**Background**

Makers of small drones calibrate their gyroscopes and accelerometers by turning them at known rates and holding them at known angles. Their laboratories need a bench-top dual-axis rate table: a horizontal tilt axis, and on it a spin axis with a round mounting plate. A separate controller with both servo drives already exists.

**Goals**

- Carry a 0.5 kg test item, up to 150 mm across and 70 mm high. Its sensing point, 30 mm above its mounting face, stays where the axes cross.
- Turn without end on both axes: tilt to 2,000 deg/s, spin to 8,000 deg/s, both accelerating at 300 deg/s².
- Resolve 0.0001 deg and repeat within 5 arcseconds; axes square within 10 arcseconds; mounting face flat within 0.02 mm.
- Bring 30 shielded lines of 1 A to the item.
- Keep stray magnetic field at the item low, as some items hold magnetometers.
- Hold the tilt axis level while items are changed, and bar the drives while it is held.
- Cover the item so that it can be seen and a loose screw is caught.

**Constraints**

- 40 tables a year.
- At most 650 x 420 mm on the bench and 560 mm high at any tilt, without cables; at most 65 kg, for two people to carry.
- Bolted to a bench with M8 bolts and levelled there. Indoors, 15 to 30 °C, in a closed-off area that nobody enters during a run.
- The controller gives 48 V motor phases (20 A peak for tilt, 8.6 A for spin) and 24 V DC, reads BiSS-C encoders, and has two enable inputs of opposite sense.
- Items fix with M3 screws on a 20 mm grid and plug into two 15-way micro-D sockets to MIL-DTL-83513.
- The maker is a small instrument firm with machining, fine finishing, sheet-metal, plastics and electronics benches. It buys in castings, forgings, mouldings, extrusions, plating and circuit boards.

---

### What the rates demand

Full rate is 34.9 rad/s on tilt and 140 rad/s on spin. The tilting mass is estimated at 26 kg and 0.2 kg m², so 300 deg/s² takes 0.2 x 5.24 = 1.05 N m. The spinning parts with a payload come to about 0.005 kg m² and need only 0.03 N m.

The hard case is both axes at full rate. The gyroscopic moment is 0.005 x 140 x 34.9 = 24 N m, and the spin bearings must carry it without losing the axis. Accuracy and stiffness size this table more than torque does.

### Choosing the frame and drives

| Choice | Alternative | Why it loses |
|---|---|---|
| Fork with a bearing head at each side | One arm | 26 kg x 9.81 x 0.19 m = 48 N m on one bearing pair with 52 mm between its load centres: about 930 N per bearing. The fork carries about 130 N in each head. |
| Direct drive | Belt or gears | 5 arcseconds at 50 mm radius is 1.2 µm, less than the play or stretch to expect of either. |
| One-piece cast base | Milled from solid | The block would be 520 x 376 x 421 mm, or 222 kg, for a base that weighs about 30 kg with its fittings. |
| Steel balance weights | Aluminium weights | With the same plan area they would stand over 160 mm high, not 80, and sweep to over 570 mm above the bench. The limit is 560. |

The cradle is a U, 304 mm wide and 200 deep, with 250 mm between its cheeks. The platter's face lies 30 mm below the crossing of the axes, where the items need it. The spindle hangs through the floor, and four steel bars on each cheek balance it. The bars' top corners sweep a radius of 174 mm, which leaves 86 mm above the plinth.

### Keeping two heads in line

Both 100 mm cartridge seats are in one casting, so one hone can pass through both. Each head has a back-to-back pair of 50 x 80 x 16 angular-contact bearings in a steel cartridge. The left pair is located. The right pair may slide 1 mm either way: a cradle 10 K warmer than the base grows by 23e-6 x 304 x 10 = 0.07 mm. O-rings keep the sliding rings from creeping round.

The trunnions have 0.03 mm of play in the cheeks' 60 mm bores. Over 304 mm that lets the cradle be trimmed by up to 20 arcseconds before the screws are tightened. The dowel stands in a radial slot, so it clocks the joint and leaves centring to the spigot.

### Tilt drive

| | Needed | Given |
|---|---|---|
| Torque | 1.05 N m plus friction | 8 N m rated, 20 peak |
| Voltage at full rate | 1.0 x 34.9 = 35 V | 48 V |
| Slip ring speed | 333 rpm | 600 rpm |

The rotor sits on a keyed hub. At 20 N m the key carries 20 / 0.025 = 800 N on 14 x 2.5 mm, or 23 MPa. The stator is bonded in an aluminium sleeve, and the bond sees 267 N over 11,800 mm², or 0.02 MPa. Sleeve and stator come out together when the bearings are changed.

The encoder is in the left head, away from the motor. Hub and scale have 0.03 mm of play each, which can put the scale 0.03 mm off centre; one read head would report that as 124 arcseconds. Two opposed heads cancel that.

### Spin drive and the magnet problem

| | Needed | Given |
|---|---|---|
| Torque | 0.03 N m plus friction | 0.8 N m rated, 2.4 peak |
| Voltage at full rate | 0.28 x 140 = 39 V | 48 V |
| Slip ring speed | 1,333 rpm | 2,000 rpm |

A motor directly under the platter would bring its magnets close to the item. I hang it below both bearings, so the magnets start 69 mm below the mounting face, and a 1 mm steel disc under the platter adds a screen.

The two 30 x 55 x 13 bearings sit back to back, with their load centres 40 mm apart. The gyroscopic moment puts 24 / 0.04 = 600 N on each. One steel housing holds both, so it grows with the rings and the spacer, and warmth hardly changes fit or preload. The spacer is ground last, for 300 N of preload. Over 40 mm, 10 arcseconds is only 1.9 µm. By the handbook formula for ball contacts, each bearing gives about 4 µm under 600 N at this preload. The two give in opposite directions, so with both axes at full rate they go about 40 arcseconds out of square. Stiffness grows only with the cube root of preload, so the load centres must move to more than twice as far apart. That changes the spindle, its housing, spacer and cover, and the balance weights, none of which may be released before.

### Pieces, materials and processes

Forty a year pays for a casting pattern but not for dies, so nearly everything else is turned, milled or laser cut from stock.

| Pieces | Material | Process and what it asks |
|---|---|---|
| Base | A356 | Sand cast, milled, honed; 12 mm walls, cored rooms open below |
| Cradle | 6061-T6 | Milled from billet; spigot bores honed and floor lapped in one holding |
| Trunnions, spindle | 42CrMo4 | Turned and ground; a relief at each ground shoulder |
| Cartridges, spindle housing, spacers, rotor sleeve | C45 | Turned and ground |
| Retainers, hubs, locknuts | C45 | Turned |
| Lock bush, loading pin, stowage socket | 42CrMo4 | Turned, blackened |
| Drum covers, hub covers, end plates, stator sleeve, spindle cap and cover | 6061-T6 | Turned, then milled or drilled |
| Platter | 7075-T6 | Turned, milled, lapped after all holes are in |
| Weight bars | S235 | Milled; each bolts to the one below, the lowest to the cheek |
| Connector plate, cable strips, slip ring bridge | 5052-H32 | Laser cut |
| Magnetic shield | DC01 | Laser cut, zinc plated |
| Guard flange, tube, lid | PC | Milled, sawn, bonded |
| Feedback board | FR4 | Two-layer board |

At full tilt rate each weight stack pulls 3.3 kg x 0.103 m x 34.9² = 414 N. The lowest two M6 screws, 28 and 56 mm either side of the middle, take 276 and 138 N.

The main bought parts are the motors, bearings, encoders, slip rings, connectors, lock switch, door lock with its timer (still to be listed), ball plunger, knobs, keys, dowels and screws.

### Thirty lines across two endless axes

The test lines rise in the right column, cross a capsule slip ring inside the trunnion, run down the cheek and under the floor, then cross a second capsule inside the spindle. They end at two sockets in the platter. The spin motor's phases share the right capsule on 10 A ways, against 2.4 / 0.28 = 8.6 A peak. Each 15 test lines have a screen round them. With only 30 ways of 1 A the right capsule would break both screens, so it has 32. A 70 mm capsule gives 34 ways 2.1 mm each; two more take 4.2 mm, so this one is 76 mm long. Encoder signals return through the left trunnion. In-line plugs in the right drum, under the floor and below the platter free each unit for service.

### Loading without a surprise start

A pin through the left cheek enters a steel bush in the head and holds the cradle level. For a run it goes into a socket on the left column, where an inductive switch sees it. The switch has two opposite outputs, and both must be right before the drives are enabled. A pin left in the cradle, a lost pin or a lost supply therefore bars them.

### Building and servicing it

1. Build each cartridge on the bench with its bearings, trunnion, hub and nut.
2. Hold the cradle between the columns, slide the cartridges in from outside, and screw the cheeks to the trunnions from inside.
3. Fit the stator, end plates, read heads, slip rings and board.
4. Build the spindle as a unit and lower it into the floor. Mate its plugs, trim squareness, then close the hubs and strips.
5. Fit platter and guard, balance with the weights, and close the drums.

### Check against the brief

| Target | Verdict |
|---|---|
| Item 150 x 70 mm, 0.5 kg | Met for room: 172 mm inside the guard, 80 mm under its lid. Missed for plugging in: an item wider than 129 mm must be cut away over the two sockets |
| Sensing point at the crossing | Met: face 30 mm below it |
| 2,000 and 8,000 deg/s, endless | Met on voltage and slip ring speed; friction and heating to be tested |
| 300 deg/s² | Met on inertia: 1.05 of 8 N m, 0.03 of 0.8 N m |
| 0.0001 deg resolution | Met: 26 bits is 0.000005 deg |
| 5 arcseconds repeat, 10 square | Repeat to be tested. Squareness is trimmed at assembly, but missed with both axes at full rate: about 40 arcseconds by estimate, until the spin bearings stand further apart |
| Flat within 0.02 mm | Toleranced at 0.01; to be measured on each platter |
| 30 shielded lines of 1 A | Met on count and current. The screens cross the right slip ring on two ways of their own; the inner one is listed with 30 shielded ways and none for the screens, so its maker must confirm that both pass, or it needs 32. Inside the capsules the rings lie side by side, so crosstalk is to be tested |
| Low stray field | To be tested; the screen is plain mild steel |
| Held level, drives barred | Met: the pin's play leaves less than half a degree |
| Item seen, loose screw caught | Seen through the clear tube; catching to be tested: 1 g at 12 m/s is 0.07 J |
| 650 x 420 x 560 mm | Met: 590 x 376 x 501 |
| 65 kg | Estimated 55 kg; to be weighed. The base has four M8 holes for carrying handles, which the parts list still lacks |
| 15 to 30 °C | Met for growth: 15 K between cradle and base takes 23e-6 x 304 x 15 = 0.10 mm of the 1 mm float; accuracy over the range to be tested |
| Bench, controller and item interfaces | Met: four 9 mm holes, eight jacking screws; 20 A and 8.6 A peak; M3 grid, two micro-D sockets |
| 40 a year | Met: one casting pattern, no dies |

Three weak spots remain. Braking is only electrical, so the axes coast if power fails. The guard has no switch, and the cradle sweeps in the open; both rely on the closed-off area. The platter has no lock and must be held by hand while an item is screwed on.

The instructions therefore make the area a condition of every run. Its walls are 2 mm sheet steel or 6 mm polycarbonate and reach the ceiling. No part of an item thrown from an uncovered platter moves faster than 140 x 0.075 + 34.9 x 0.04 = 12 m/s, so 0.5 kg carries at most 0.5 x 0.5 x 12² = 36 J, but it could rise 7 m.

A door lock is to come in the box; it and its timer aren't in the model yet and must be added to the parts list. Its request switch and an open door each bar the drives, through the same two enable lines as the loading pin. The request also starts a timer, and only when that has run out does power draw the bolt. Without power a spring keeps the bolt shut, and the timer starts afresh when power returns. A handle inside opens the door at any time. The longest coast has to be measured on the first table, and the timer set above it, before any table is released.

Besides the door lock, the handles and the wider spacing of the spin bearings, the model that follows lacks one change, which holds up the release of the platter, the magnetic shield, the guard and the cradle, whose floor takes the guard's screws. Ask the buyer whether items over 129 mm may be cut away over the sockets. If not, the sockets must move out beyond 75 mm from the spin axis, which takes a wider platter, shield and guard.

design.py (build123d, millimetres) builds the pieces and their assembly, and ends with product, the parts list, where each made piece names the folder of its shop programs. Its other words: bodies: what moves as one, the first standing still; joins: how the copies of a body hold; joints: a tree, each at 0 in the pose drawn; cables: drawn only; order: each copy with the way it comes from, and how far; show: about six seconds of the product at work; yearly: how many are made in a year; spec: the ratings, loads, sizes and flows of such a product; drives: what moves each axis; tools: tool points with their payload; tolerances: datums, sizes and fits that matter, by piece. Part 1 of 3:

FILE: design.py
"""Two-axis high-speed rate table: a cradle on a horizontal axis carries a spinning platter."""
import math

from build123d import *


TILT = 37  # the cradle, from level
SPIN = -47  # the platter

# Base
FOOT_L, FOOT_W, FOOT_R, FOOT_TOP = 500, 376, 22, 18
PAD, PAD_H = 58, 2
ANCHOR_IN, ANCHOR_D = 31, 9  # from both edges; takes an M8 bench bolt
JACK_IN = (10, 70)  # two M10 jacking screws beside each anchor
PLINTH_TOP, WELL_D, WELL_EDGE, ROOT_R = 67, 140, 1.5, 3
DUCT_AT, DUCT_D = (0, 150), 22
BOND_AT = (92, -145)  # M6 earth point for the operator's strap
AXIS_Z, HEAD = 327, 188
COLUMN_IN, COLUMN_OUT, HEAD_END = 170, FOOT_L / 2, 260
HANDLE_X, HANDLE_Z, HANDLE_MOUTH = 210, 163, 9.5  # M8 for carrying handles
PANEL_W, PANEL_H, PANEL_T, PANEL_R, PANEL_Z = 144, 66, 3, 4, 96
PANEL_SCREWS, PANEL_PLAY = (134, 56), 0.4
WINDOW_W, WINDOW_H = 120, 44
WALL, CORE_R = 12, 8
RIB_X, RIB_Z = 110, 25
CLIP_Y, EARTH_Y = 107, -40
SEAT_D, SEAT_END = 100, 190  # the cartridge's seat in each head
CHAMBER_D, STATOR_AT = 146, 224
STATOR_SLEEVE_D, STATOR_FLANGE_T = 155, 4  # the stator sleeve's seat in the right head
STOW_Y, STOW_Z, STOW_HOLE = 40, 150, 22  # the loading pin's stowage socket in the left column's outer face
STOW_FLANGE_D, STOW_FLANGE_T, STOW_PCD = 46, 4, 33
CHANNEL_W, CHANNEL_R = 24, 86  # cable way under the stator
DROP_FROM, DROP_TO = 195, 235  # its opening into the column
COLUMN_ROOF = 55  # the column's hollow ends so far under the axis
DRUM_D, DRUM_H, DRUM_FLANGE, DRUM_EDGE, DRUM_PCD = 178, 35, 6, 4, 190
DRUM_WALL = 3
DRUM_BORE = DRUM_D - 2 * DRUM_WALL
SOCKET_PITCH, SOCKET_Z, SOCKET_FLANGE, SOCKET_SCREWS, SOCKET_D = 40, 91, 29, 23, 22.2  # shell 14 of MIL-DTL-26482 and MIL-DTL-38999 series II
SOCKET_HOLE, SOCKET_T, SOCKET_REAR = 23, 3, 12  # the cut-out passes the shell's 7/8 inch rear barrel

# Cradle; z is measured from the crossing of the axes. It sweeps in the open, so the table runs in a closed-off area
CHEEK_IN, CHEEK_OUT, CRADLE_W = 125, 152, 200
CHEEK_TOP, CHEEK_BEVEL, FLOOR_TOP, FLOOR_UNDER = 63, 40, -67, -90
CRADLE_R_IN, CRADLE_R_OUT = 4, 10
LOCK_Y, LOCK_Z, LOCK_HOLE, LOCK_EDGE = -61, -46, 22, 1
HUB_D, HUB_PCD = 100, 80
HUB_DEEP, SPIGOT_D, DOWEL_ANGLE = 9, 60, 30
RISER_X, RISER_D, GROOVE_W, GROOVE_DEEP = 137, 14, 14, 16  # the harness's way
POCKET_L, POCKET_W, POCKET_R = 33, 30, 7  # finger room round its plugs, under each strip
STRIP_FROM, STRIP_TO, STRIP_W, STRIP_T, STRIP_SCREWS = 80, 145, 36, 2, (44, 26)
BAR_L, BAR_W, BAR_H, BARS, BAR_EDGE = CRADLE_W, CHEEK_OUT - CHEEK_IN, 20, 4, 0.6
BAR_SCREWS, BAR_SINK = (-28, 56), 7  # the tapped holes mirror these, so each bar lies turned on the last
BAR_X = (CHEEK_IN + CHEEK_OUT) / 2

# Outer axis
BIG_BEARING = dict(bore=50, od=80, width=16, ball=8.7, balls=18)  # 7010, sealed
BIG_LAND, BIG_LIP = 59, 74  # shoulders for its inner and outer ring
BEARING_AT, SPACER_L, FLOAT = 172, 6, 1
NIP = 0.6  # more than a matched pair of rings may be under width
SECOND_BEARING_AT = BEARING_AT + BIG_BEARING["width"] + SPACER_L
HUB_AT = SECOND_BEARING_AT + BIG_BEARING["width"]
NUT_AT, TRUNNION_END = 240, 252
TRUNNION_FLANGE_D, TRUNNION_FLANGE_T, SPIGOT_L = 96, 14, 5
TRUNNION_WEB, TRUNNION_HEX = (177, 185), 14
BIG_KEY, BIG_KEY_AT = dict(w=6, length=20, sunk=3.5, hub=2.8), 224  # DIN 6885 A
CARTRIDGE_FLANGE_D, CARTRIDGE_FLANGE_T, CARTRIDGE_PCD = 137, 8, 126
RETAINER_D, RETAINER_T, RETAINER_PCD = 104, 5, 90
BIG_NUT = dict(thread=50, od=68, width=11, pin=4, pcd=59, pins=(0, 90, 180, 270), scale_screws=0)
BIG_MOTOR = dict(od=150, stack=25, coil=7.5, gap_d=116, bore=98, rim=3, slots=36, poles=42, wire=3)
BIG_SCALE = dict(od=100, bore=80, width=10, pcd=90)
SCALE_AT = 246
END_PLATE_D, END_PLATE_T, END_PLATE_PCD = DRUM_BORE - 0.4, 5, 163
PLATE_SPIGOT_W, PLATE_SPIGOT_L, PLATE_DOWEL_D, PLATE_DOWEL_L, PLATE_DOWEL_OUT = 2, 3, 4, 16, 6
NOTCH_FROM, LEAD_ANGLE = 58, 150  # one notch lies over the cable way, one over the stator's leads
GAUGE_X, GAUGE_WINDOW = 55, (18, 11, 4)  # shows a read head's gap to the setting shim, and passes its plug
BIG_SLIP = dict(d=28, length=76, flange=46, t=2.5, cap=11.5, lead=9, pcd=38, drive=TRUNNION_HEX - 0.4, stub=14)
READER = dict(length=36, deep=17, high=16.5, screws=18, sink=5, gap=0.8)
STATOR_PLUG_D, STATOR_PLUG_L, STATOR_PLUG_TOP, PLUG_CLIP_Y, PLUG_CLIP_REACH = 15, 40, 14, -16, 14
BUSH_D, BUSH_BORE, BUSH_POCKET, BUSH_AT, BUSH_SEAT = 22, 16, 24, 156, 186
SWITCH_D, SWITCH_L, SWITCH_GAP = 8, 30, 0.5
BOARD_W, BOARD_H, BOARD_T, BOARD_Y, BOARD_POSTS, POST_H = 84, 40, 1.6, 42, (75, 31), 5
POST_STUD = 4  # stays inside the end plate, clear of the scale's screws
HEADERS = {"J1": (24, -19, -20, 0), "J2": (6, 42, 0, 90), "J3": (6, -42, 0, -90), "J4": (12, 4, -20, 0), "J5": (4, 21, -20, 0)}  # ways, mouth x, y, turn

# Inner axis; z is measured from the crossing of the axes
PLATTER_D, PLATTER_T, PLATTER_TOP = 160, 18, -30
PLATTER_PCD, PLATTER_ANGLES, PLATTER_SINK = 72, (30, 60, 120, 150, 210, 240, 300, 330), 4.5
GRID, GRID_R, GRID_DEEP = 20, 73, 6  # M3 for the sensor and its trim weights
PORT_X, PORT_L, PORT_W, PORT_R = 69, 26, 8.2, 2  # micro-D sockets
PORT_DEEP, PORT_WEB, PORT_BODY, PORT_SCREWS = 5, 1.6, (14.2, 7), 18.2  # MIL-DTL-83513, 15 ways, mounted behind a 1/16 inch web
WAY_W, WAY_DEEP, PILOT_DEEP = 8, 8, 2
LOOP_ROOM_D, LOOP_ROOM_DEEP = 60, 7  # in platter and spindle, for the plugs and the slack that lets the platter be lifted
PLATTER_UNDER = PLATTER_TOP - PLATTER_T
SHIELD_D, SHIELD_BORE, SHIELD_T, SHIELD_PCD = 156, 86, 1, 104
HOUSING_D, HOUSING_TOP = 160, -50
COVER_D, COVER_END = 138, -158
GUARD_D, GUARD_TOP, GUARD_FLANGE_D, GUARD_T, GUARD_PCD = 180, 55, 230, 5, 200
GUARD_WALL = 4
PEG_ANGLES, KNOB_ANGLES = (240, 60), (300, 120)
KNOB_D, KNOB_H, COLLAR_D, COLLAR_H = 15, 18, 18, 8
# The spindle's inside
BARREL_D, BARREL_END, HOUSING_PCD, HOUSING_WALL, TUBE_D = 108, -73, 136, 2.5, 65
SMALL_BEARING = dict(bore=30, od=55, width=13, ball=7.1, balls=14)  # 7006, sealed
SMALL_LAND, SMALL_LIP = 38, 49
UPPER_SEAT, LOWER_SEAT = -73, -80  # the bearings' backs
HOUSING_FLOOR, HOUSING_END = UPPER_SEAT + SMALL_BEARING["width"], LOWER_SEAT - SMALL_BEARING["width"]
REGISTER_D, REGISTER_H, CAP_PCD = 90, 3, 99
CAP_END, CAP_FLOOR_T, CAP_BORE = -126, 5, 54
SMALL_MOTOR = dict(od=85, stack=13, coil=5.5, gap_d=63, bore=51, rim=2.2, slots=18, poles=20, wire=2)
SMALL_STATOR_AT = -101
SPINDLE_FLANGE_D, SPINDLE_FLANGE_T, SPINDLE_BORE, SPINDLE_END = 84, 13, 18, -139.5
SPINDLE_TOP, SPINDLE_WEB, SPINDLE_HEX = PLATTER_UNDER + PILOT_DEEP, (-82, -90), 11
SMALL_KEY, SMALL_KEY_AT = dict(w=4, length=16, sunk=2.5, hub=1.8), -106  # DIN 6885 A
SMALL_NUT, SMALL_NUT_AT = dict(thread=30, od=46, width=10, pin=3, pcd=38, pins=(135, 315), scale_screws=4), -119
SMALL_SCALE, SMALL_SCALE_AT = dict(od=52, bore=26, width=10, sink=3.5), SMALL_NUT_AT - SMALL_NUT["width"]
BRIDGE_SPAN, BRIDGE_W, BRIDGE_T, BRIDGE_POST = 94, 36, 3, 15
SMALL_SLIP = dict(d=16, length=50, flange=32, t=2, cap=8, lead=5.5, pcd=24, drive=SPINDLE_HEX - 0.4, stub=13)
COVER_WALL, COVER_FLANGE_D, COVER_FLANGE_T, COVER_PCD = 2, 158, 3, 148
LEAD_SLOT, SMALL_LEAD_ANGLE, THERMISTOR_HOLE = (18, 8), -45, 5  # in the cap, seen from below; the thermistor's hole lies opposite

# Threads and fits
PITCH = {2.5: 0.45, 3: 0.5, 4: 0.7, 5: 0.8, 6: 1, 8: 1.25, 10: 1.5}
CLEAR = {2: 2.4, 3: 3.4, 4: 4.5, 5: 5.5, 6: 6.6}
COUNTERBORE = {3: 6, 4: 8, 6: 11}
SINK = 2.24  # ISO 10642 head, in diameters
FINE, RELIEF_W, RELIEF_DEEP = 1.5, 3, 1.2  # the locknuts' pitch and run-out
SLIP, BOND, AIR_GAP = 0.03, 0.05, 0.6  # play of a pilot, glue line of a stator, motor gap
CLOCKED = 0.08  # play of a piece that is clocked true before it is tightened
WIDE_SLIP = 0.1  # play of the wide pilots of stator sleeve and end plates, well within the float of the slip rings' hexagons
SCALE_PLAY, SLOT_PLAY = 0.01, 0.02  # of the inner scale on its ground seat, and of a dowel in its slot
DOWEL_PRESS, BEARING_PRESS, BUSH_PRESS, RING_SLIDE = 0.02, 0.01, 0.04, 0.005  # three interferences; least play of a floating outer ring
SEAT_RELIEF, SEAT_RELIEF_W = 0.8, 2  # grinding relief at a shoulder: on the diameter, and its width
EDGE_BREAK = 0.3  # on the open cut edges of base, drum covers and cradle, before they are painted
UP = (Align.CENTER, Align.CENTER, Align.MIN)
DOWN = (Align.CENTER, Align.CENTER, Align.MAX)


def polar(d, angles):
    return [(d / 2 * math.cos(math.radians(a)), d / 2 * math.sin(math.radians(a))) for a in angles]


def circle_of(d, count, start=0):
    return polar(d, [start + k * 360 / count for k in range(count)])


def corners_of(w, h, x=0, y=0):
    return [(x + sx * w / 2, y + sy * h / 2) for sx, sy in ((1, 1), (-1, 1), (-1, -1), (1, -1))]


def side(s, station=0, z=0):
    """The plane across the outer axis on the right (1) or left (-1): its z points outward, its y up."""
    return Plane(origin=(s * station, 0, z), x_dir=(0, s, 0), z_dir=(s, 0, 0))


def under(z):
    """The plane at z that looks down, with x kept."""
    return Plane(origin=(0, 0, z), x_dir=(1, 0, 0), z_dir=(0, 0, -1))


def chamfered(outline):
    """(radius, z) corners of an outline of (diameter, z) or (diameter, z, chamfer)."""
    flat, out = [Vector(p[0] / 2, p[1]) for p in outline], []
    for k, p in enumerate(outline):
        ends = [flat[k] + (flat[j % len(flat)] - flat[k]).normalized() * p[2] for j in (k - 1, k + 1)] if len(p) > 2 else [flat[k]]
        out += [(v.X, v.Y) for v in ends]
    return out


def half_section(outline):
    return Plane.XZ * Face(Wire.make_polygon(chamfered(outline)))


def ring(bore, od, z0, z1, edge=0.3):
    return [(bore, z0, edge), (od, z0, edge), (od, z1, edge), (bore, z1, edge)]


def holes(plane, points, d, depth):
    """Cutters for holes that go into a plane."""
    return [plane.location * Pos(*p) * Solid.make_cylinder(d / 2, depth, under(0)) for p in points]


def tapped(plane, points, d, depth):
    """Cutters for blind threads: the thread, and the tapping drill three pitches further."""
    return holes(plane, points, d, depth) + holes(plane, points, round(d - PITCH[d], 1), depth + 3 * PITCH[d])


def mouths(plane, points, d):
    """Cutters for 90 degree countersinks."""
    return [plane.location * Pos(*p) * Solid.make_cone(d / 2, 0, d / 2, under(0)) for p in points]


def countersunk(plane, points, d, depth):
    return holes(plane, points, CLEAR[d], depth) + mouths(plane, points, SINK * d)


def counterbored(plane, points, d, sink, depth):
    return holes(plane, points, CLEAR[d], depth) + holes(plane, points, COUNTERBORE[d], sink)


def cut(*cutters):
    for group in cutters:
        add(group, mode=Mode.SUBTRACT)


def lead_radius(motor):
    return (motor["od"] / 2 - motor["rim"] + motor["gap_d"] / 2 + 1.3) / 2


# Hole patterns
ANCHORS = corners_of(FOOT_L - 2 * ANCHOR_IN, FOOT_W - 2 * ANCHOR_IN)
JACKS = [p for a, b in (JACK_IN, JACK_IN[::-1]) for p in corners_of(FOOT_L - 2 * a, FOOT_W - 2 * b)]
CLIPS, EARTH = [(RIB_X, CLIP_Y), (-RIB_X, CLIP_Y)], (COLUMN_IN + WALL / 2, EARTH_Y)
DRUM_HOLES, END_PLATE_HOLES = circle_of(DRUM_PCD, 8, 22.5), circle_of(END_PLATE_PCD, 6)
CARTRIDGE_HOLES, RETAINER_HOLES = circle_of(CARTRIDGE_PCD, 6), circle_of(RETAINER_PCD, 6, 30)
PANEL_HOLES = corners_of(*PANEL_SCREWS)
SOCKETS = [(k * SOCKET_PITCH, SOCKET_Z - PANEL_Z) for k in (-1, 0, 1)]
SOCKET_HOLES = [p for at in SOCKETS for p in corners_of(SOCKET_SCREWS, SOCKET_SCREWS, *at)]
TRUNNION_HOLES, HUB_HOLES, TRUNNION_DOWEL = circle_of(HUB_PCD, 6), circle_of(HUB_PCD, 3, 90), polar(HUB_PCD, [DOWEL_ANGLE])
LOCK = (-LOCK_Y, LOCK_Z)  # in the left side's plane
HANDLES, STOW_FACE = [(HANDLE_X, 0), (-HANDLE_X, 0)], side(-1, COLUMN_OUT, STOW_Z).shift_origin((-COLUMN_OUT, STOW_Y, STOW_Z))
STOW_HOLES, PLATE_DOWEL = circle_of(STOW_PCD, 3, 90), polar(END_PLATE_PCD, [90])
STATOR_LEADS, = polar(2 * lead_radius(BIG_MOTOR), [LEAD_ANGLE])
PLUG_CLIP = (STATOR_LEADS[0] + PLUG_CLIP_REACH, PLUG_CLIP_Y)
SCALE_HOLES = circle_of(BIG_SCALE["pcd"], 6, 30)
BIG_READER_R, SMALL_READER_R = (scale["od"] / 2 + READER["gap"] + READER["deep"] / 2 for scale in (BIG_SCALE, SMALL_SCALE))
READER_HOLES = corners_of(2 * BIG_READER_R, READER["screws"])
BIG_SLIP_HOLES, SMALL_SLIP_HOLES = circle_of(BIG_SLIP["pcd"], 4, 45), circle_of(SMALL_SLIP["pcd"], 4, 45)
POSTS = corners_of(*BOARD_POSTS, 0, BOARD_Y)
STACK_HOLES = [(s * BAR_X, -y) for s in (1, -1) for y in BAR_SCREWS]
STRIP_X, STRIP_L = (STRIP_FROM + STRIP_TO) / 2, STRIP_TO - STRIP_FROM
STRIP_HOLES = [p for s in (1, -1) for p in corners_of(*STRIP_SCREWS, s * STRIP_X)]
HOUSING_HOLES, CAP_HOLES, COVER_HOLES = circle_of(HOUSING_PCD, 6, 30), circle_of(CAP_PCD, 6), circle_of(COVER_PCD, 4, 45)
BRIDGE_HOLES, CAP_READER_HOLES = circle_of(BRIDGE_SPAN, 2), corners_of(READER["screws"], 2 * SMALL_READER_R)
SMALL_LEADS, THERMISTOR_LEAD = circle_of(2 * lead_radius(SMALL_MOTOR), 2, SMALL_LEAD_ANGLE)
SMALL_SCALE_HOLES = circle_of(SMALL_NUT["pcd"], SMALL_NUT["scale_screws"])
PEGS, KNOBS = polar(GUARD_PCD, PEG_ANGLES), polar(GUARD_PCD, KNOB_ANGLES)
PLATTER_HOLES, PLATTER_DOWEL, SHIELD_HOLES = polar(PLATTER_PCD, PLATTER_ANGLES), polar(PLATTER_PCD, [90]), circle_of(SHIELD_PCD, 4, 45)
GRID_HOLES = [(x, y) for x in range(-7 * GRID // 2, 4 * GRID, GRID) for y in range(-3 * GRID, 4 * GRID, GRID)
              if math.hypot(x, y) <= GRID_R and math.dist((abs(x), y), (PORT_X, 0)) > PORT_W and min(math.dist((x, y), p) for p in PLATTER_HOLES) > COUNTERBORE[4]]
PORT_HOLES = corners_of(2 * PORT_X, PORT_SCREWS)


# The base
BOW_RISE = (FOOT_W - HEAD) / 2 + 0.5  # the bow just runs out in the foot's edge
BOW_R = (COLUMN_OUT ** 2 + BOW_RISE ** 2) / (2 * BOW_RISE)
BOW_Y = HEAD / 2 + BOW_RISE - BOW_R
HEAD_CORNERS = circle_of(HEAD / math.cos(math.pi / 8), 8, 22.5)


def octagon():
    return Face(Wire.make_polygon(HEAD_CORNERS))


def plinth_plan(inset=0):
    with BuildSketch() as plan:
        Rectangle(FOOT_L - 2 * inset, FOOT_W - 2 * inset)
        for s in (1, -1):
            with Locations((0, s * BOW_Y)):
                Circle(BOW_R - inset, mode=Mode.INTERSECT)
        if inset:
            fillet(vertices().filter_by(lambda v: abs(v.X) > COLUMN_IN), CORE_R)
    return plan.sketch


def base_skin():
    """Foot, plinth, columns and heads as one solid."""
    with BuildPart() as skin:
        with BuildSketch(Plane.XY.offset(PAD_H)):
            RectangleRounded(FOOT_L, FOOT_W, FOOT_R)
        extrude(amount=FOOT_TOP - PAD_H)
        with BuildSketch():
            with Locations(*corners_of(FOOT_L - PAD, FOOT_W - PAD)):
                Rectangle(PAD, PAD)
            RectangleRounded(FOOT_L, FOOT_W, FOOT_R, mode=Mode.INTERSECT)
        extrude(amount=PAD_H)
        extrude(plinth_plan().moved(Pos(0, 0, FOOT_TOP)), PLINTH_TOP - FOOT_TOP, dir=(0, 0, 1))
        for s in (1, -1):
            with BuildPart():  # the cove between bow and foot
                with BuildSketch(Plane.YZ.shift_origin((0, s * BOW_Y, FOOT_TOP))):
                    with Locations((s * BOW_R, ROOT_R / 2)):
                        Rectangle(2 * ROOT_R, ROOT_R)
                    with Locations((s * (BOW_R + ROOT_R), ROOT_R)):
                        Circle(ROOT_R, mode=Mode.SUBTRACT)
                revolve(axis=Axis((0, s * BOW_Y, 0), (0, 0, 1)))
                Box(FOOT_L, FOOT_W, PLINTH_TOP, mode=Mode.INTERSECT)
            with Locations((s * (COLUMN_IN + COLUMN_OUT) / 2, 0, PLINTH_TOP)):
                Box(COLUMN_OUT - COLUMN_IN, HEAD, AXIS_Z - PLINTH_TOP, align=UP)
            extrude(side(s, COLUMN_IN, AXIS_Z) * octagon(), HEAD_END - COLUMN_IN, dir=(s, 0, 0))
    return skin.part


def base_hollow():
    """The cored room under the deck and in both columns."""
    with BuildPart() as room:
        with BuildSketch():
            add(plinth_plan(WALL))
            Circle(WELL_D / 2 + WALL, mode=Mode.SUBTRACT)
        extrude(amount=PLINTH_TOP - WALL)
        with Locations(*[(s * x, 0, RIB_Z) for s in (1, -1) for x in (RIB_X, EARTH[0])]):
            Box(WALL, FOOT_W, PLINTH_TOP, align=UP, mode=Mode.SUBTRACT)
        fillet(edges().group_by(Axis.Z)[-1], ROOT_R)
        Cylinder(WELL_D / 2, PLINTH_TOP, align=UP)
        with Locations((0, 0, PLINTH_TOP)):
            Cone(WELL_D / 2, WELL_D / 2 + WELL_EDGE, WELL_EDGE, align=DOWN)
        for s in (1, -1):
            with BuildPart():
                with BuildSketch(Plane.XY.offset(RIB_Z)):
                    with Locations((s * HANDLE_X, 0)):
                        RectangleRounded(COLUMN_OUT - COLUMN_IN - 2 * WALL, HEAD - 2 * WALL, CORE_R)
                extrude(amount=AXIS_Z - COLUMN_ROOF - RIB_Z)
                cut(holes(side(s, HEAD_END, AXIS_Z), [(0, 0)], HEAD, HEAD_END))
            with BuildSketch(Plane.XY.offset(AXIS_Z - HEAD / 2 - WALL)):
                with Locations((s * (DROP_FROM + DROP_TO) / 2, 0)):
                    RectangleRounded(DROP_TO - DROP_FROM, CHANNEL_W, CORE_R / 2)
            extrude(amount=HEAD / 2)
        with BuildSketch(side(1, COLUMN_OUT, PANEL_Z)):
            RectangleRounded(WINDOW_W, WINDOW_H, CORE_R)
        extrude(amount=-2 * WALL)
    return room.part


# The bores of the right (1) and left (-1) head
FLANGE_SEAT, SLEEVE_ROOM = HEAD_END - STATOR_FLANGE_T, STATOR_AT - 1
SEAT = [(0, HEAD_END), (0, COLUMN_IN), (SEAT_D, COLUMN_IN), (SEAT_D, SEAT_END, 0.5), (CHAMBER_D, SEAT_END)]
HEAD_BORES = {1: [*SEAT, (CHAMBER_D, SLEEVE_ROOM), (STATOR_SLEEVE_D, SLEEVE_ROOM), (STATOR_SLEEVE_D, FLANGE_SEAT, 0.5), (DRUM_BORE, FLANGE_SEAT), (DRUM_BORE, HEAD_END)],
              -1: [*SEAT, (CHAMBER_D, HEAD_END - 0.5), (CHAMBER_D + 1, HEAD_END)]}
PLATE_THREAD, PLATE_DOWEL_DEEP = 13, PLATE_DOWEL_L - PLATE_DOWEL_OUT + 1  # from the head's face


def make_base():
    with BuildPart() as base:
        add(base_skin())
        cut(base_hollow())
        for s in (1, -1):
            face, seat = side(s, HEAD_END, AXIS_Z), side(s, SEAT_END, AXIS_Z)
            cut(side(s, 0, AXIS_Z) * Solid.revolve(half_section(HEAD_BORES[s]), 360, Axis.Z))
            with BuildSketch(face):
                with Locations((0, CHANNEL_W - CHANNEL_R)):
                    RectangleRounded(CHANNEL_W, 2 * CHANNEL_W, CORE_R)
            extrude(amount=STATOR_AT - HEAD_END, mode=Mode.SUBTRACT)
            cut(tapped(face, DRUM_HOLES, 4, 12), tapped(face, END_PLATE_HOLES, 4, PLATE_THREAD), tapped(seat, CARTRIDGE_HOLES, 6, 14))
            cut(holes(face, PLATE_DOWEL, PLATE_DOWEL_D - DOWEL_PRESS, PLATE_DOWEL_DEEP))
            wall = Plane(origin=(0, s * HEAD / 2, HANDLE_Z), x_dir=(1, 0, 0), z_dir=(0, s, 0))
            cut(holes(wall, HANDLES, 8, WALL + 1), mouths(wall, HANDLES, HANDLE_MOUTH))
        face = side(-1, HEAD_END, AXIS_Z)
        cut(holes(face, [LOCK], BUSH_POCKET, HEAD_END - BUSH_SEAT), holes(face, [LOCK], BUSH_D, HEAD_END - COLUMN_IN))
        cut(holes(STOW_FACE, [(0, 0)], STOW_HOLE, WALL + 1), holes(STOW_FACE, STOW_HOLES, 4, WALL + 1))
        with BuildSketch(side(1, COLUMN_OUT, PANEL_Z)):
            RectangleRounded(PANEL_W + 2 * PANEL_PLAY, PANEL_H + 2 * PANEL_PLAY, PANEL_R + PANEL_PLAY)
        extrude(amount=-PANEL_T, mode=Mode.SUBTRACT)
        cut(holes(side(1, COLUMN_OUT, PANEL_Z), PANEL_HOLES, 3, WALL + 1))
        foot, deck = Plane.XY.offset(FOOT_TOP), Plane.XY.offset(PLINTH_TOP)
        cut(holes(foot, ANCHORS, ANCHOR_D, FOOT_TOP), holes(foot, JACKS, 10, FOOT_TOP))
        cut(holes(deck, [DUCT_AT], DUCT_D, WALL + 1), holes(deck, [BOND_AT], 6, WALL + 1))
        cut(tapped(under(RIB_Z), [(x, -y) for x, y in (*CLIPS, EARTH)], 5, 12))
    return base.part


DRUM_BLANK = 204
DRUM_COVER = [(DRUM_BORE, 0, 0.5), (DRUM_BLANK, 0), (DRUM_BLANK, DRUM_FLANGE), (DRUM_D, DRUM_FLANGE), (DRUM_D, DRUM_H, DRUM_EDGE), (0, DRUM_H),
              (0, DRUM_H - DRUM_WALL), (DRUM_BORE, DRUM_H - DRUM_WALL, DRUM_WALL)]


def make_drum_cover():
    with BuildPart() as cover:
        revolve(half_section(DRUM_COVER), Axis.Z)
        extrude(octagon(), DRUM_H, dir=(0, 0, 1), mode=Mode.INTERSECT)
        cut(countersunk(Plane.XY.offset(DRUM_FLANGE), DRUM_HOLES, 4, DRUM_FLANGE))
    return cover.part


def make_connector_plate():
    with BuildPart() as plate:
        with BuildSketch():
            RectangleRounded(PANEL_W, PANEL_H, PANEL_R)
        extrude(amount=PANEL_T)
        top = Plane.XY.offset(PANEL_T)
        cut(holes(top, SOCKETS, SOCKET_HOLE, PANEL_T), holes(top, SOCKET_HOLES, 2.5, PANEL_T), countersunk(top, PANEL_HOLES, 3, PANEL_T))
    return plate.part


# The outer axis's pieces
def cartridge_end(play):
    """The fixed cartridge ends short of its bearings, so that the retainer presses on them."""
    return HUB_AT - SEAT_END + (play or -NIP)


def cartridge_seat(play):
    """The bearings' bore and the station of its shoulder."""
    return BIG_BEARING["od"] + RING_SLIDE * bool(play), BEARING_AT - SEAT_END - play


BIG_RELIEF_D, PILOT_RELIEF_D = BIG_BEARING["od"] + SEAT_RELIEF, SEAT_D - SEAT_RELIEF


def cartridge_outline(play):
    """z = 0 is the flange's seat, ground in one holding with pilot, bore and shoulder. play frees the outer rings both ways."""
    nose, end, (bore, shoulder) = CHEEK_OUT + TRUNNION_FLANGE_T + 1 - SEAT_END, cartridge_end(play), cartridge_seat(play)
    return [(BIG_LAND + 1, nose, 0.3), (SEAT_D - CLOCKED, nose, 1), (SEAT_D - CLOCKED, -SEAT_RELIEF_W), (PILOT_RELIEF_D, -SEAT_RELIEF_W), (PILOT_RELIEF_D, 0),
            (CARTRIDGE_FLANGE_D, 0, 0.5), (CARTRIDGE_FLANGE_D, CARTRIDGE_FLANGE_T, 0.5), (RETAINER_D, CARTRIDGE_FLANGE_T), (RETAINER_D, end, 0.5),
            (bore, end, 0.5), (bore, shoulder + SEAT_RELIEF_W), (BIG_RELIEF_D, shoulder + SEAT_RELIEF_W), (BIG_RELIEF_D, shoulder), (BIG_LIP, shoulder),
            (BIG_LIP, nose + 3), (BIG_LAND + 1, nose + 3)]


CREEP_CORD, CREEP_GROOVE_D, CREEP_GROOVE_W = 2, BIG_BEARING["od"] + 3.4, 2.6  # O-rings let the floating rings slide but not creep round
CREEP_AT = [u + BIG_BEARING["width"] / 2 - SEAT_END for u in (BEARING_AT, SECOND_BEARING_AT)]


def cartridge(play):
    with BuildPart() as body:
        revolve(half_section(cartridge_outline(play)), Axis.Z)
        if play:
            with Locations(*[(0, 0, z) for z in CREEP_AT]):
                Cylinder(CREEP_GROOVE_D / 2, CREEP_GROOVE_W, mode=Mode.SUBTRACT)
        cut(holes(Plane.XY.offset(CARTRIDGE_FLANGE_T), CARTRIDGE_HOLES, CLEAR[6], CARTRIDGE_FLANGE_T))
        cut(tapped(Plane.XY.offset(cartridge_end(play)), RETAINER_HOLES, 4, 9))
    return body.part


def make_fixed_cartridge():
    return cartridge(0)


def make_floating_cartridge():
    return cartridge(FLOAT)


RETAINER = ring(BIG_LIP, RETAINER_D, 0, RETAINER_T)
INNER_SPACER = ring(BIG_BEARING["bore"] + 0.1, BIG_LAND, 0, SPACER_L)
OUTER_SPACER = ring(BIG_LIP - 2, BIG_BEARING["od"] - 0.1, 0, SPACER_L)


def make_bearing_retainer():
    with BuildPart() as retainer:
        revolve(half_section(RETAINER), Axis.Z)
        cut(countersunk(Plane.XY.offset(RETAINER_T), RETAINER_HOLES, 4, RETAINER_T))
    return retainer.part


def turned(outline):
    with BuildPart() as body:
        revolve(half_section(outline), Axis.Z)
    return body.part


def make_inner_spacer():
    return turned(INNER_SPACER)


def make_outer_spacer():
    return turned(OUTER_SPACER)


def nose_outline(d, shoulder, journal, nut, end):
    """A shaft from its bearing shoulder on: grinding relief, journal, hub seat, run-out and locknut thread."""
    s, root = math.copysign(1, end), d - 2 * RELIEF_DEEP
    return [(d - 0.6, shoulder), (d - 0.6, shoulder + 2 * s), (d, shoulder + 2 * s), (d, journal), (d - SLIP, journal), (d - SLIP, nut - RELIEF_W * s),
            (root, nut - RELIEF_W * s), (root, nut), (d, nut), (d, end, RELIEF_DEEP)]


def keyseat(d, key, z):
    return Solid.extrude(Plane(origin=(d / 2 - key["sunk"], 0, z), x_dir=(0, 0, 1), z_dir=(1, 0, 0)) * key_plan(key), (key["w"], 0, 0))


def key_plan(key):
    with BuildSketch() as plan:
        SlotOverall(key["length"], key["w"])
    return plan.face()


def keyway(d, key):
    return Solid.make_box(d / 2 + key["hub"], key["w"], 4 * d, Plane((0, -key["w"] / 2, -2 * d)))


def hexagon(flats):
    return Face(Wire.make_polygon(circle_of(flats / math.cos(math.pi / 6), 6)))


LEAD_BORE, CAPSULE_BORE, SPIGOT_RELIEF_D = 24, BIG_SLIP["d"] + 3, SPIGOT_D - SEAT_RELIEF
WEB_FROM, WEB_TO = (u - CHEEK_OUT for u in TRUNNION_WEB)
TRUNNION = [(LEAD_BORE, -SPIGOT_L, 1), (SPIGOT_D - SLIP, -SPIGOT_L, 0.5), (SPIGOT_D - SLIP, -SEAT_RELIEF_W), (SPIGOT_RELIEF_D, -SEAT_RELIEF_W), (SPIGOT_RELIEF_D, 0),
            (TRUNNION_FLANGE_D, 0, 0.5), (TRUNNION_FLANGE_D, TRUNNION_FLANGE_T, 0.5), (BIG_LAND, TRUNNION_FLANGE_T), (BIG_LAND, BEARING_AT - CHEEK_OUT, 0.3),
            *nose_outline(BIG_BEARING["bore"], *(u - CHEEK_OUT for u in (BEARING_AT, HUB_AT, NUT_AT, TRUNNION_END))),
            (CAPSULE_BORE, TRUNNION_END - CHEEK_OUT, 1), (CAPSULE_BORE, WEB_TO), (TRUNNION_HEX, WEB_TO), (TRUNNION_HEX, WEB_FROM), (LEAD_BORE, WEB_FROM)]


def make_trunnion():  # journal, shoulder, spigot and flange face are ground in one holding
    with BuildPart() as trunnion:
        revolve(half_section(TRUNNION), Axis.Z)
        extrude(hexagon(TRUNNION_HEX).moved(Pos(0, 0, WEB_FROM)), WEB_TO - WEB_FROM, dir=(0, 0, 1), mode=Mode.SUBTRACT)  # drives the slip ring
        flange = Plane.XY.offset(TRUNNION_FLANGE_T)
        cut(holes(flange, TRUNNION_HOLES, 6, TRUNNION_FLANGE_T), holes(flange, TRUNNION_DOWEL, 6 - DOWEL_PRESS, TRUNNION_FLANGE_T))
        cut(keyseat(BIG_BEARING["bore"], BIG_KEY, BIG_KEY_AT - CHEEK_OUT))
    return trunnion.part


def nut_outline(nut):
    return ring(nut["thread"], nut["od"], 0, nut["width"], 0.5)


def lock_holes(nut):
    """Two set screws bear on the hub and jam the nut's thread, whichever way the shaft turns."""
    return circle_of(nut["pcd"], 2, 45)


def nut_taps(nut):
    return lock_holes(nut) + circle_of(nut["pcd"], nut["scale_screws"])


def locknut(nut):
    with BuildPart() as body:
        revolve(half_section(nut_outline(nut)), Axis.Z)
        cut(holes(Plane.XY.offset(nut["width"]), polar(nut["pcd"], nut["pins"]), nut["pin"], nut["width"]))  # for a pin spanner
        cut(holes(Plane.XY.offset(nut["width"]), nut_taps(nut), nut["pin"], nut["width"]))
    return body.part


def make_trunnion_nut():
    return locknut(BIG_NUT)


def hub_outline(flange_d, flange_from, shoulder, seat_d, end):
    well = BIG_NUT["od"] + 4
    return [(BIG_BEARING["bore"], 0, 0.5), (BIG_LAND, 0, 0.3), (BIG_LAND, flange_from), (flange_d, flange_from, 0.5), (flange_d, shoulder, 0.3), (seat_d - SLIP, shoulder),
            (seat_d - SLIP, end, 0.8), (well, end, 0.5), (well, NUT_AT - HUB_AT), (BIG_BEARING["bore"], NUT_AT - HUB_AT, 0.5)]


MAGNET_OVER = 2  # a rotor stands so far out of its stator's stack at each end
ROTOR_SEAT = STATOR_AT - MAGNET_OVER - HUB_AT
ROTOR_HUB = hub_outline(BIG_MOTOR["bore"] + 6, ROTOR_SEAT - 3, ROTOR_SEAT, BIG_MOTOR["bore"], ROTOR_SEAT + BIG_MOTOR["stack"] + 5)
SCALE_FLANGE_T = 10
ENCODER_HUB = hub_outline(BIG_SCALE["od"] - 2, SCALE_AT - HUB_AT - SCALE_FLANGE_T, SCALE_AT - HUB_AT, BIG_SCALE["bore"], SCALE_AT - HUB_AT + BIG_SCALE["width"])


def make_rotor_hub():
    with BuildPart() as hub:
        revolve(half_section(ROTOR_HUB), Axis.Z)
        cut(keyway(BIG_BEARING["bore"], BIG_KEY))
    return hub.part


def make_encoder_hub():
    with BuildPart() as hub:
        revolve(half_section(ENCODER_HUB), Axis.Z)
        cut(keyway(BIG_BEARING["bore"], BIG_KEY), holes(Plane.XY.offset(SCALE_AT - HUB_AT), SCALE_HOLES, 3, SCALE_FLANGE_T))
    return hub.part


# The stator is bonded in this sleeve, whose flange gives its torque to the head through the dowel and the end plate's six screws.
# z points inward from the head's face
STATOR_SLEEVE_L, STATOR_SHOULDER = HEAD_END - STATOR_AT, HEAD_END - STATOR_AT - BIG_MOTOR["stack"]
STATOR_SLEEVE = [(CHAMBER_D, 0, 0.5), (END_PLATE_D, 0, 0.3), (END_PLATE_D, STATOR_FLANGE_T, 0.3), (STATOR_SLEEVE_D - WIDE_SLIP, STATOR_FLANGE_T),
                 (STATOR_SLEEVE_D - WIDE_SLIP, STATOR_SLEEVE_L, 0.8), (BIG_MOTOR["od"] + BOND, STATOR_SLEEVE_L, 0.5), (BIG_MOTOR["od"] + BOND, STATOR_SHOULDER), (CHAMBER_D, STATOR_SHOULDER)]
FLANGE_NOTCH, FLANGE_NOTCH_AT = (CHANNEL_W, 2 * CORE_R, CORE_R / 2), (0, -STATOR_SLEEVE_D / 2 - 0.5 - CORE_R)  # over the cable way
DOWEL_HOLE = PLATE_DOWEL_D + 0.2


def make_stator_sleeve():
    with BuildPart() as sleeve:
        revolve(half_section(STATOR_SLEEVE), Axis.Z)
        with BuildSketch():
            with Locations(FLANGE_NOTCH_AT):
                RectangleRounded(*FLANGE_NOTCH)
        extrude(amount=STATOR_FLANGE_T, mode=Mode.SUBTRACT)
        flange = Plane.XY.offset(STATOR_FLANGE_T)
        cut(holes(flange, END_PLATE_HOLES, CLEAR[4], STATOR_FLANGE_T), holes(flange, PLATE_DOWEL, DOWEL_HOLE, STATOR_FLANGE_T))
    return sleeve.part


SLIP_PILOT, PLATE_RECESS = BIG_SLIP["d"] + SLIP, CHAMBER_D - 2 * PLATE_SPIGOT_W
END_PLATE = [(SLIP_PILOT, 0, 0.3), (PLATE_RECESS, 0), (PLATE_RECESS, -PLATE_SPIGOT_L, 0.3), (CHAMBER_D - WIDE_SLIP, -PLATE_SPIGOT_L, 0.5), (CHAMBER_D - WIDE_SLIP, 0),
             (END_PLATE_D, 0, 0.3), (END_PLATE_D, END_PLATE_T, 0.5), (SLIP_PILOT, END_PLATE_T, 0.5)]
NOTCH, NOTCH_ANGLES = (1.5 * CHANNEL_W, CHANNEL_W, CORE_R), (-90, LEAD_ANGLE)
NOTCH_R = NOTCH_FROM + NOTCH[0] / 2
DOWEL_SLOT = (12, PLATE_DOWEL_D + SLOT_PLAY)  # open to the rim: the dowel clocks what the spigot centres
DOWEL_SLOT_AT = (0, (END_PLATE_PCD + DOWEL_SLOT[0] - PLATE_DOWEL_D - 1) / 2)


def make_end_plate():
    with BuildPart() as plate:
        revolve(half_section(END_PLATE), Axis.Z)
        top = Plane.XY.offset(END_PLATE_T)
        with BuildSketch(top):
            with Locations(*[Rot(0, 0, a) * Pos(NOTCH_R, 0) for a in NOTCH_ANGLES]):
                RectangleRounded(*NOTCH)
            with Locations((GAUGE_X, 0), (-GAUGE_X, 0)):
                RectangleRounded(*GAUGE_WINDOW)
            with Locations(DOWEL_SLOT_AT):
                SlotOverall(*DOWEL_SLOT, rotation=90)
        extrude(amount=-END_PLATE_T - PLATE_SPIGOT_L, mode=Mode.SUBTRACT)
        cut(holes(top, END_PLATE_HOLES, CLEAR[4], END_PLATE_T), holes(top, READER_HOLES, CLEAR[3], END_PLATE_T))
        cut(holes(top, BIG_SLIP_HOLES + POSTS, 3, END_PLATE_T), holes(top, [PLUG_CLIP], 5, END_PLATE_T))
    return plate.part


# With the cradle level, the pin goes through the left cheek into the bush; for a run it goes into the stowage socket, whose switch frees the drives.
# In both, the ball plunger in its nose snaps into a groove and holds it with about 10 N
PIN_HEAD_D, PIN_HEAD_T, PIN_BODY_L, PIN_NOSE_L = 26, 7, 25, 18
PIN_BODY_D, PIN_NOSE_D, PIN_L = LOCK_HOLE - 0.3, BUSH_BORE - 0.2, PIN_BODY_L + PIN_NOSE_L
PLUNGER = dict(d=6, length=14, ball=3.5, stroke=1, slot=1, deep=1.2)
PLUNGER_AT, PLUNGER_FACE = PIN_L - 6, 7.45  # along the pin, and from its axis
DETENT_D, DETENT_W, DETENT_AT = BUSH_BORE + 1.6, 3, PLUNGER_AT + 0.3  # the ball bears on the groove's near edge and draws the pin home
LOADING_PIN = [(0, -PIN_HEAD_T), (PIN_HEAD_D, -PIN_HEAD_T, 1), (PIN_HEAD_D, 0, 0.5), (PIN_BODY_D, 0), (PIN_BODY_D, PIN_BODY_L, 1),
               (PIN_NOSE_D, PIN_BODY_L, 0.5), (PIN_NOSE_D, PIN_L, 1.5), (0, PIN_L)]


def make_loading_pin():  # its head is knurled
    with BuildPart() as pin:
        revolve(half_section(LOADING_PIN), Axis.Z)
        cut(holes(side(1, PIN_NOSE_D / 2, PLUNGER_AT), [(0, 0)], PLUNGER["d"], PIN_NOSE_D))
    return pin.part


def detent(z):
    """The groove in a bore's outline, toward -z."""
    return [(BUSH_BORE, z + DETENT_W / 2), (DETENT_D, z + DETENT_W / 2), (DETENT_D, z - DETENT_W / 2), (BUSH_BORE, z - DETENT_W / 2)]


BUSH_NOSE, BUSH_COLLAR, BUSH_L = (u - BUSH_AT for u in (COLUMN_IN, BUSH_SEAT, SEAT_END - 1))
BUSH_DEEP, BUSH_DETENT = (CHEEK_IN + z - BUSH_AT for z in (PIN_L + 2, DETENT_AT))
LOCK_BUSH = [(BUSH_BORE, 0, 1), (BUSH_D - 0.2, 0, 0.5), (BUSH_D - 0.2, BUSH_NOSE - 1), (BUSH_D + BUSH_PRESS, BUSH_NOSE), (BUSH_D + BUSH_PRESS, BUSH_COLLAR),
             (BUSH_POCKET - 0.3, BUSH_COLLAR), (BUSH_POCKET - 0.3, BUSH_L, 0.3), (0, BUSH_L), (0, BUSH_DEEP), (BUSH_BORE, BUSH_DEEP), *detent(BUSH_DETENT)]


def make_lock_bush():
    return turned(LOCK_BUSH)


STOWED_AT = STOW_FLANGE_T + PIN_BODY_L  # the pin's origin; the socket's z points outward from the column's face
STOW_FLOOR, STOW_DETENT, STOW_END = STOWED_AT - PIN_L - SWITCH_GAP, STOWED_AT - DETENT_AT, -23
STOWAGE_SOCKET = [(BUSH_BORE, STOW_FLANGE_T, 1), *detent(STOW_DETENT), (BUSH_BORE, STOW_FLOOR), (SWITCH_D, STOW_FLOOR), (SWITCH_D, STOW_END),  # M8 x 1, for the switch
                  (STOW_HOLE - 0.2, STOW_END, 0.8), (STOW_HOLE - 0.2, 0), (STOW_FLANGE_D, 0), (STOW_FLANGE_D, STOW_FLANGE_T, 0.5)]


def make_stowage_socket():
    with BuildPart() as socket:
        revolve(half_section(STOWAGE_SOCKET), Axis.Z)
        cut(countersunk(Plane.XY.offset(STOW_FLANGE_T), STOW_HOLES, 4, STOW_FLANGE_T))
    return socket.part


BOARD_R, BOARD_HOLE = 2, 3.2


def make_feedback_board():
    with BuildPart() as board:
        with BuildSketch():
            RectangleRounded(BOARD_W, BOARD_H, BOARD_R)
            with Locations(*corners_of(*BOARD_POSTS)):
                Circle(BOARD_HOLE / 2, mode=Mode.SUBTRACT)
        extrude(amount=BOARD_T)
    return board.part


# The cradle
CHEEK_OUTLINE = [(-CRADLE_W / 2, FLOOR_UNDER), (CRADLE_W / 2, FLOOR_UNDER), (CRADLE_W / 2, CHEEK_TOP - CHEEK_BEVEL), (CRADLE_W / 2 - CHEEK_BEVEL, CHEEK_TOP),
                 (CHEEK_BEVEL - CRADLE_W / 2, CHEEK_TOP), (-CRADLE_W / 2, CHEEK_TOP - CHEEK_BEVEL)]
STRIP_R, STRIP_PLAY, GROOVE_L = 5, 0.3, 2 * RISER_X + GROOVE_W
CHEEK_SLOT, CHEEK_SLOT_DEEP = (8, 6 + SLOT_PLAY), 9  # radial, under the trunnion's flange: the dowel clocks what the spigot centres


def make_cradle():  # the floor is lapped in the holding that hones the spigots' seats, parallel to their axis within 0.002 under the spindle housing
    with BuildPart() as cradle:
        with BuildSketch(Plane.YZ):
            Polygon(*CHEEK_OUTLINE, align=None)
        extrude(amount=CHEEK_OUT, both=True)
        fillet(edges().filter_by(Axis.Y).group_by(Axis.Z)[0], CRADLE_R_OUT)
        with BuildSketch(Plane.XZ):
            with Locations((0, FLOOR_TOP + CRADLE_W / 2)):
                RectangleRounded(2 * CHEEK_IN, CRADLE_W, CRADLE_R_IN)
        extrude(amount=CRADLE_W, both=True, mode=Mode.SUBTRACT)
        floor, below = Plane.XY.offset(FLOOR_TOP), under(FLOOR_UNDER)
        cut(holes(floor, [(0, 0)], BARREL_D, FLOOR_TOP - FLOOR_UNDER))
        cut(tapped(floor, HOUSING_HOLES, 5, 12), tapped(floor, KNOBS, 5, 12), tapped(floor, PEGS, 4, 10), tapped(below, COVER_HOLES, 3, 7))
        cut(tapped(Plane.XY.offset(CHEEK_TOP), STACK_HOLES, 6, 14))
        with BuildSketch(below):  # harness grooves
            SlotOverall(GROOVE_L, GROOVE_W)
            with Locations((STRIP_X, 0), (-STRIP_X, 0)):
                RectangleRounded(POCKET_L, POCKET_W, POCKET_R)
        extrude(amount=-GROOVE_DEEP, mode=Mode.SUBTRACT)
        with BuildSketch(below):
            with Locations((STRIP_X, 0), (-STRIP_X, 0)):
                RectangleRounded(STRIP_L + 2 * STRIP_PLAY, STRIP_W + 2 * STRIP_PLAY, STRIP_R + STRIP_PLAY)
        extrude(amount=-STRIP_T, mode=Mode.SUBTRACT)
        cut(holes(below, [(RISER_X, 0), (-RISER_X, 0)], RISER_D, -FLOOR_UNDER), tapped(under(FLOOR_UNDER + STRIP_T), STRIP_HOLES, 3, 8))
        for s in (1, -1):
            cheek = side(s, CHEEK_OUT)
            cut(holes(cheek, [(0, 0)], SPIGOT_D, BAR_W), holes(side(s, CHEEK_IN + HUB_DEEP), [(0, 0)], HUB_D, HUB_DEEP))
            cut(holes(cheek, TRUNNION_HOLES, CLEAR[6], BAR_W), holes(cheek, HUB_HOLES, 3, BAR_W))
            with BuildSketch(cheek):
                with Locations(*TRUNNION_DOWEL):
                    SlotOverall(*CHEEK_SLOT, rotation=DOWEL_ANGLE)
            extrude(amount=-CHEEK_SLOT_DEEP, mode=Mode.SUBTRACT)
        cut(holes(side(-1, CHEEK_OUT), [LOCK], LOCK_HOLE, BAR_W), mouths(side(1, -CHEEK_IN), [(LOCK_Y, LOCK_Z)], LOCK_HOLE + 2 * LOCK_EDGE))
    return cradle.part


HUB_SKIN, HEAD_ROOM = 2.5, 12
HUB_COVER = [(0, 0), (HUB_D - 0.6, 0, 0.3), (HUB_D - 0.6, HUB_DEEP, 0.5), (SPIGOT_D, HUB_DEEP, 0.5), (SPIGOT_D, HUB_SKIN), (0, HUB_SKIN)]


def make_hub_cover():
    with BuildPart() as cover:
        revolve(half_section(HUB_COVER), Axis.Z)
        cut(holes(Plane.XY.offset(HUB_DEEP), TRUNNION_HOLES, HEAD_ROOM, HUB_DEEP - HUB_SKIN))
        cut(countersunk(under(0), [(x, -y) for x, y in HUB_HOLES], 3, HUB_DEEP))
    return cover.part


def make_cable_strip():
    with BuildPart() as strip:
        with BuildSketch():
            RectangleRounded(STRIP_L, STRIP_W, STRIP_R)
        extrude(amount=STRIP_T)
        cut(holes(Plane.XY.offset(STRIP_T), corners_of(*STRIP_SCREWS), CLEAR[3], STRIP_T))
    return strip.part


def make_weight_bar():
    with BuildPart() as bar:
        Box(BAR_L, BAR_W, BAR_H, align=UP)
        chamfer(edges().filter_by(Axis.Z, reverse=True), BAR_EDGE)
        top = Plane.XY.offset(BAR_H)
        cut(counterbored(top, [(x, 0) for x in BAR_SCREWS], 6, BAR_SINK, BAR_H), holes(top, [(-x, 0) for x in BAR_SCREWS], 6, BAR_H))
    return bar.part


# The inner axis's pieces
def from_floor(outline):
    return [(d, z - FLOOR_TOP, *edge) for d, z, *edge in outline]


# One steel piece holds both bearings, so that warmth changes neither their fit nor their preload; its seats and its flange are ground in one holding
SMALL_SEAT, SEAT_RELIEF_D = SMALL_BEARING["od"] - BEARING_PRESS, SMALL_BEARING["od"] + SEAT_RELIEF
HOUSING_BORE, REGISTER_END = HOUSING_D - 2 * HOUSING_WALL, BARREL_END - REGISTER_H

SPINDLE_HOUSING = from_floor([
    (HOUSING_D, FLOOR_TOP, 0.5), (HOUSING_D, HOUSING_TOP, 0.5), (HOUSING_BORE, HOUSING_TOP, 0.3), (HOUSING_BORE, HOUSING_FLOOR), (SMALL_SEAT, HOUSING_FLOOR, 0.5),
    (SMALL_SEAT, UPPER_SEAT + SEAT_RELIEF_W), (SEAT_RELIEF_D, UPPER_SEAT + SEAT_RELIEF_W), (SEAT_RELIEF_D, UPPER_SEAT), (SMALL_LIP, UPPER_SEAT),
    (SMALL_LIP, LOWER_SEAT), (SEAT_RELIEF_D, LOWER_SEAT), (SEAT_RELIEF_D, LOWER_SEAT - SEAT_RELIEF_W), (SMALL_SEAT, LOWER_SEAT - SEAT_RELIEF_W),
    (SMALL_SEAT, HOUSING_END, 0.5), (TUBE_D, HOUSING_END, 0.5), (TUBE_D, REGISTER_END), (REGISTER_D - SLIP, REGISTER_END, 0.5), (REGISTER_D - SLIP, BARREL_END),
    (BARREL_D - CLOCKED, BARREL_END, 0.5), (BARREL_D - CLOCKED, FLOOR_TOP)])


def make_spindle_housing():
    with BuildPart() as housing:
        revolve(half_section(SPINDLE_HOUSING), Axis.Z)
        floor = Plane.XY.offset(HOUSING_FLOOR - FLOOR_TOP)
        cut(holes(floor, HOUSING_HOLES, CLEAR[5], HOUSING_FLOOR - FLOOR_TOP), holes(floor, CAP_HOLES, CLEAR[4], HOUSING_FLOOR - BARREL_END))
    return housing.part


SPINDLE_SPACER = ring(SMALL_BEARING["bore"] + 0.1, SMALL_LAND, 0, UPPER_SEAT - LOWER_SEAT)


def make_spindle_spacer():  # ground last, to suit the housing's shoulder and the rings in their fits, for a preload of 300 N
    return turned(SPINDLE_SPACER)


# The cap carries the stator, the read heads and the slip ring; its z points down from the end of the housing's barrel
CAP_T, CAP_D, CAP_SHOULDER = BARREL_END - CAP_END, BARREL_D - 0.4, BARREL_END - SMALL_STATOR_AT + SMALL_MOTOR["stack"]
COIL_ROOM, STATOR_BORE = SMALL_MOTOR["od"] - 2 * SMALL_MOTOR["rim"] + 2, SMALL_MOTOR["od"] + BOND
SPINDLE_CAP = [(REGISTER_D, 0, 0.5), (CAP_D, 0, 0.3), (CAP_D, CAP_T, 0.5), (CAP_BORE, CAP_T, 0.5), (CAP_BORE, CAP_T - CAP_FLOOR_T), (COIL_ROOM, CAP_T - CAP_FLOOR_T),
               (COIL_ROOM, CAP_SHOULDER), (STATOR_BORE, CAP_SHOULDER), (STATOR_BORE, REGISTER_H + 0.5, 0.5), (REGISTER_D, REGISTER_H + 0.5)]


def make_spindle_cap():
    with BuildPart() as cap:
        revolve(half_section(SPINDLE_CAP), Axis.Z)
        face = Plane.XY.offset(CAP_T)
        cut(tapped(under(0), CAP_HOLES, 4, 10), tapped(face, BRIDGE_HOLES, 4, 10))
        cut(holes(face, CAP_READER_HOLES, 3, CAP_FLOOR_T), holes(face, [THERMISTOR_LEAD], THERMISTOR_HOLE, CAP_FLOOR_T))
        with BuildSketch(face):
            with Locations(SMALL_LEADS):
                SlotOverall(*LEAD_SLOT, rotation=SMALL_LEAD_ANGLE + 90)
        extrude(amount=-CAP_FLOOR_T, mode=Mode.SUBTRACT)
    return cap.part


# The spindle's z points down, from its top face. The scale has a ground seat of its own beyond the nut, outside the bearings' clamp
SPINDLE_SHOULDER, SPINDLE_JOURNAL, SPINDLE_THREAD, SPINDLE_THREAD_END, SPINDLE_L = (SPINDLE_TOP - z for z in (HOUSING_FLOOR, HOUSING_END, SMALL_NUT_AT, SMALL_SCALE_AT + 1, SPINDLE_END))
NECK_FROM, NECK_TO = (SPINDLE_TOP - z for z in SPINDLE_WEB)
SCALE_SEAT = SMALL_SCALE["bore"] - SCALE_PLAY
SCALE_RELIEF_D = SMALL_SCALE["bore"] - 0.6
SPINDLE = [(LOOP_ROOM_D, 0, 0.5), (SPINDLE_FLANGE_D - CLOCKED, 0, 0.5), (SPINDLE_FLANGE_D - CLOCKED, SPINDLE_FLANGE_T, 0.5), (SMALL_LAND, SPINDLE_FLANGE_T), (SMALL_LAND, SPINDLE_SHOULDER, 0.3),
           *nose_outline(SMALL_BEARING["bore"], SPINDLE_SHOULDER, SPINDLE_JOURNAL, SPINDLE_THREAD, SPINDLE_THREAD_END),
           (SCALE_RELIEF_D, SPINDLE_THREAD_END), (SCALE_RELIEF_D, SPINDLE_THREAD_END + 2), (SCALE_SEAT, SPINDLE_THREAD_END + 2), (SCALE_SEAT, SPINDLE_L, 0.5),
           (SPINDLE_BORE, SPINDLE_L, 0.5), (SPINDLE_BORE, NECK_TO), (SPINDLE_HEX, NECK_TO), (SPINDLE_HEX, NECK_FROM), (SPINDLE_BORE, NECK_FROM),
           (SPINDLE_BORE, LOOP_ROOM_DEEP, 1), (LOOP_ROOM_D, LOOP_ROOM_DEEP)]


def make_spindle():  # journal, shoulder, scale's seat, pilot and top face are ground in one holding
    with BuildPart() as spindle:
        revolve(half_section(SPINDLE), Axis.Z)
        extrude(hexagon(SPINDLE_HEX).moved(Pos(0, 0, NECK_FROM)), NECK_TO - NECK_FROM, dir=(0, 0, 1), mode=Mode.SUBTRACT)  # drives the slip ring
        flange = Plane.XY.offset(SPINDLE_FLANGE_T)
        cut(holes(flange, PLATTER_HOLES, 4, SPINDLE_FLANGE_T), holes(flange, [(x, -y) for x, y in PLATTER_DOWEL], 4 - DOWEL_PRESS, SPINDLE_FLANGE_T))
        cut(keyseat(SMALL_BEARING["bore"], SMALL_KEY, SPINDLE_TOP - SMALL_KEY_AT))
    return spindle.part


SLEEVE_L, SLEEVE_SEAT, SLEEVE_BORE = HOUSING_END - SMALL_NUT_AT, HOUSING_END - SMALL_STATOR_AT - MAGNET_OVER, SMALL_BEARING["bore"] + SLIP
ROTOR_SLEEVE = [(SLEEVE_BORE, 0, 0.5), (SMALL_LAND, 0, 0.3), (SMALL_LAND, SLEEVE_SEAT - 3), (SMALL_MOTOR["bore"] + 5, SLEEVE_SEAT - 3, 0.3), (SMALL_MOTOR["bore"] + 5, SLEEVE_SEAT, 0.3),
                (SMALL_MOTOR["bore"] - SLIP, SLEEVE_SEAT), (SMALL_MOTOR["bore"] - SLIP, SLEEVE_L, 0.8), (SLEEVE_BORE, SLEEVE_L, 0.5)]


def make_rotor_sleeve():  # its ends are ground parallel, as the nut clamps the bearings through it
    with BuildPart() as sleeve:
        revolve(half_section(ROTOR_SLEEVE), Axis.Z)
        cut(keyway(SMALL_BEARING["bore"], SMALL_KEY))
    return sleeve.part


def make_spindle_nut():
    return locknut(SMALL_NUT)
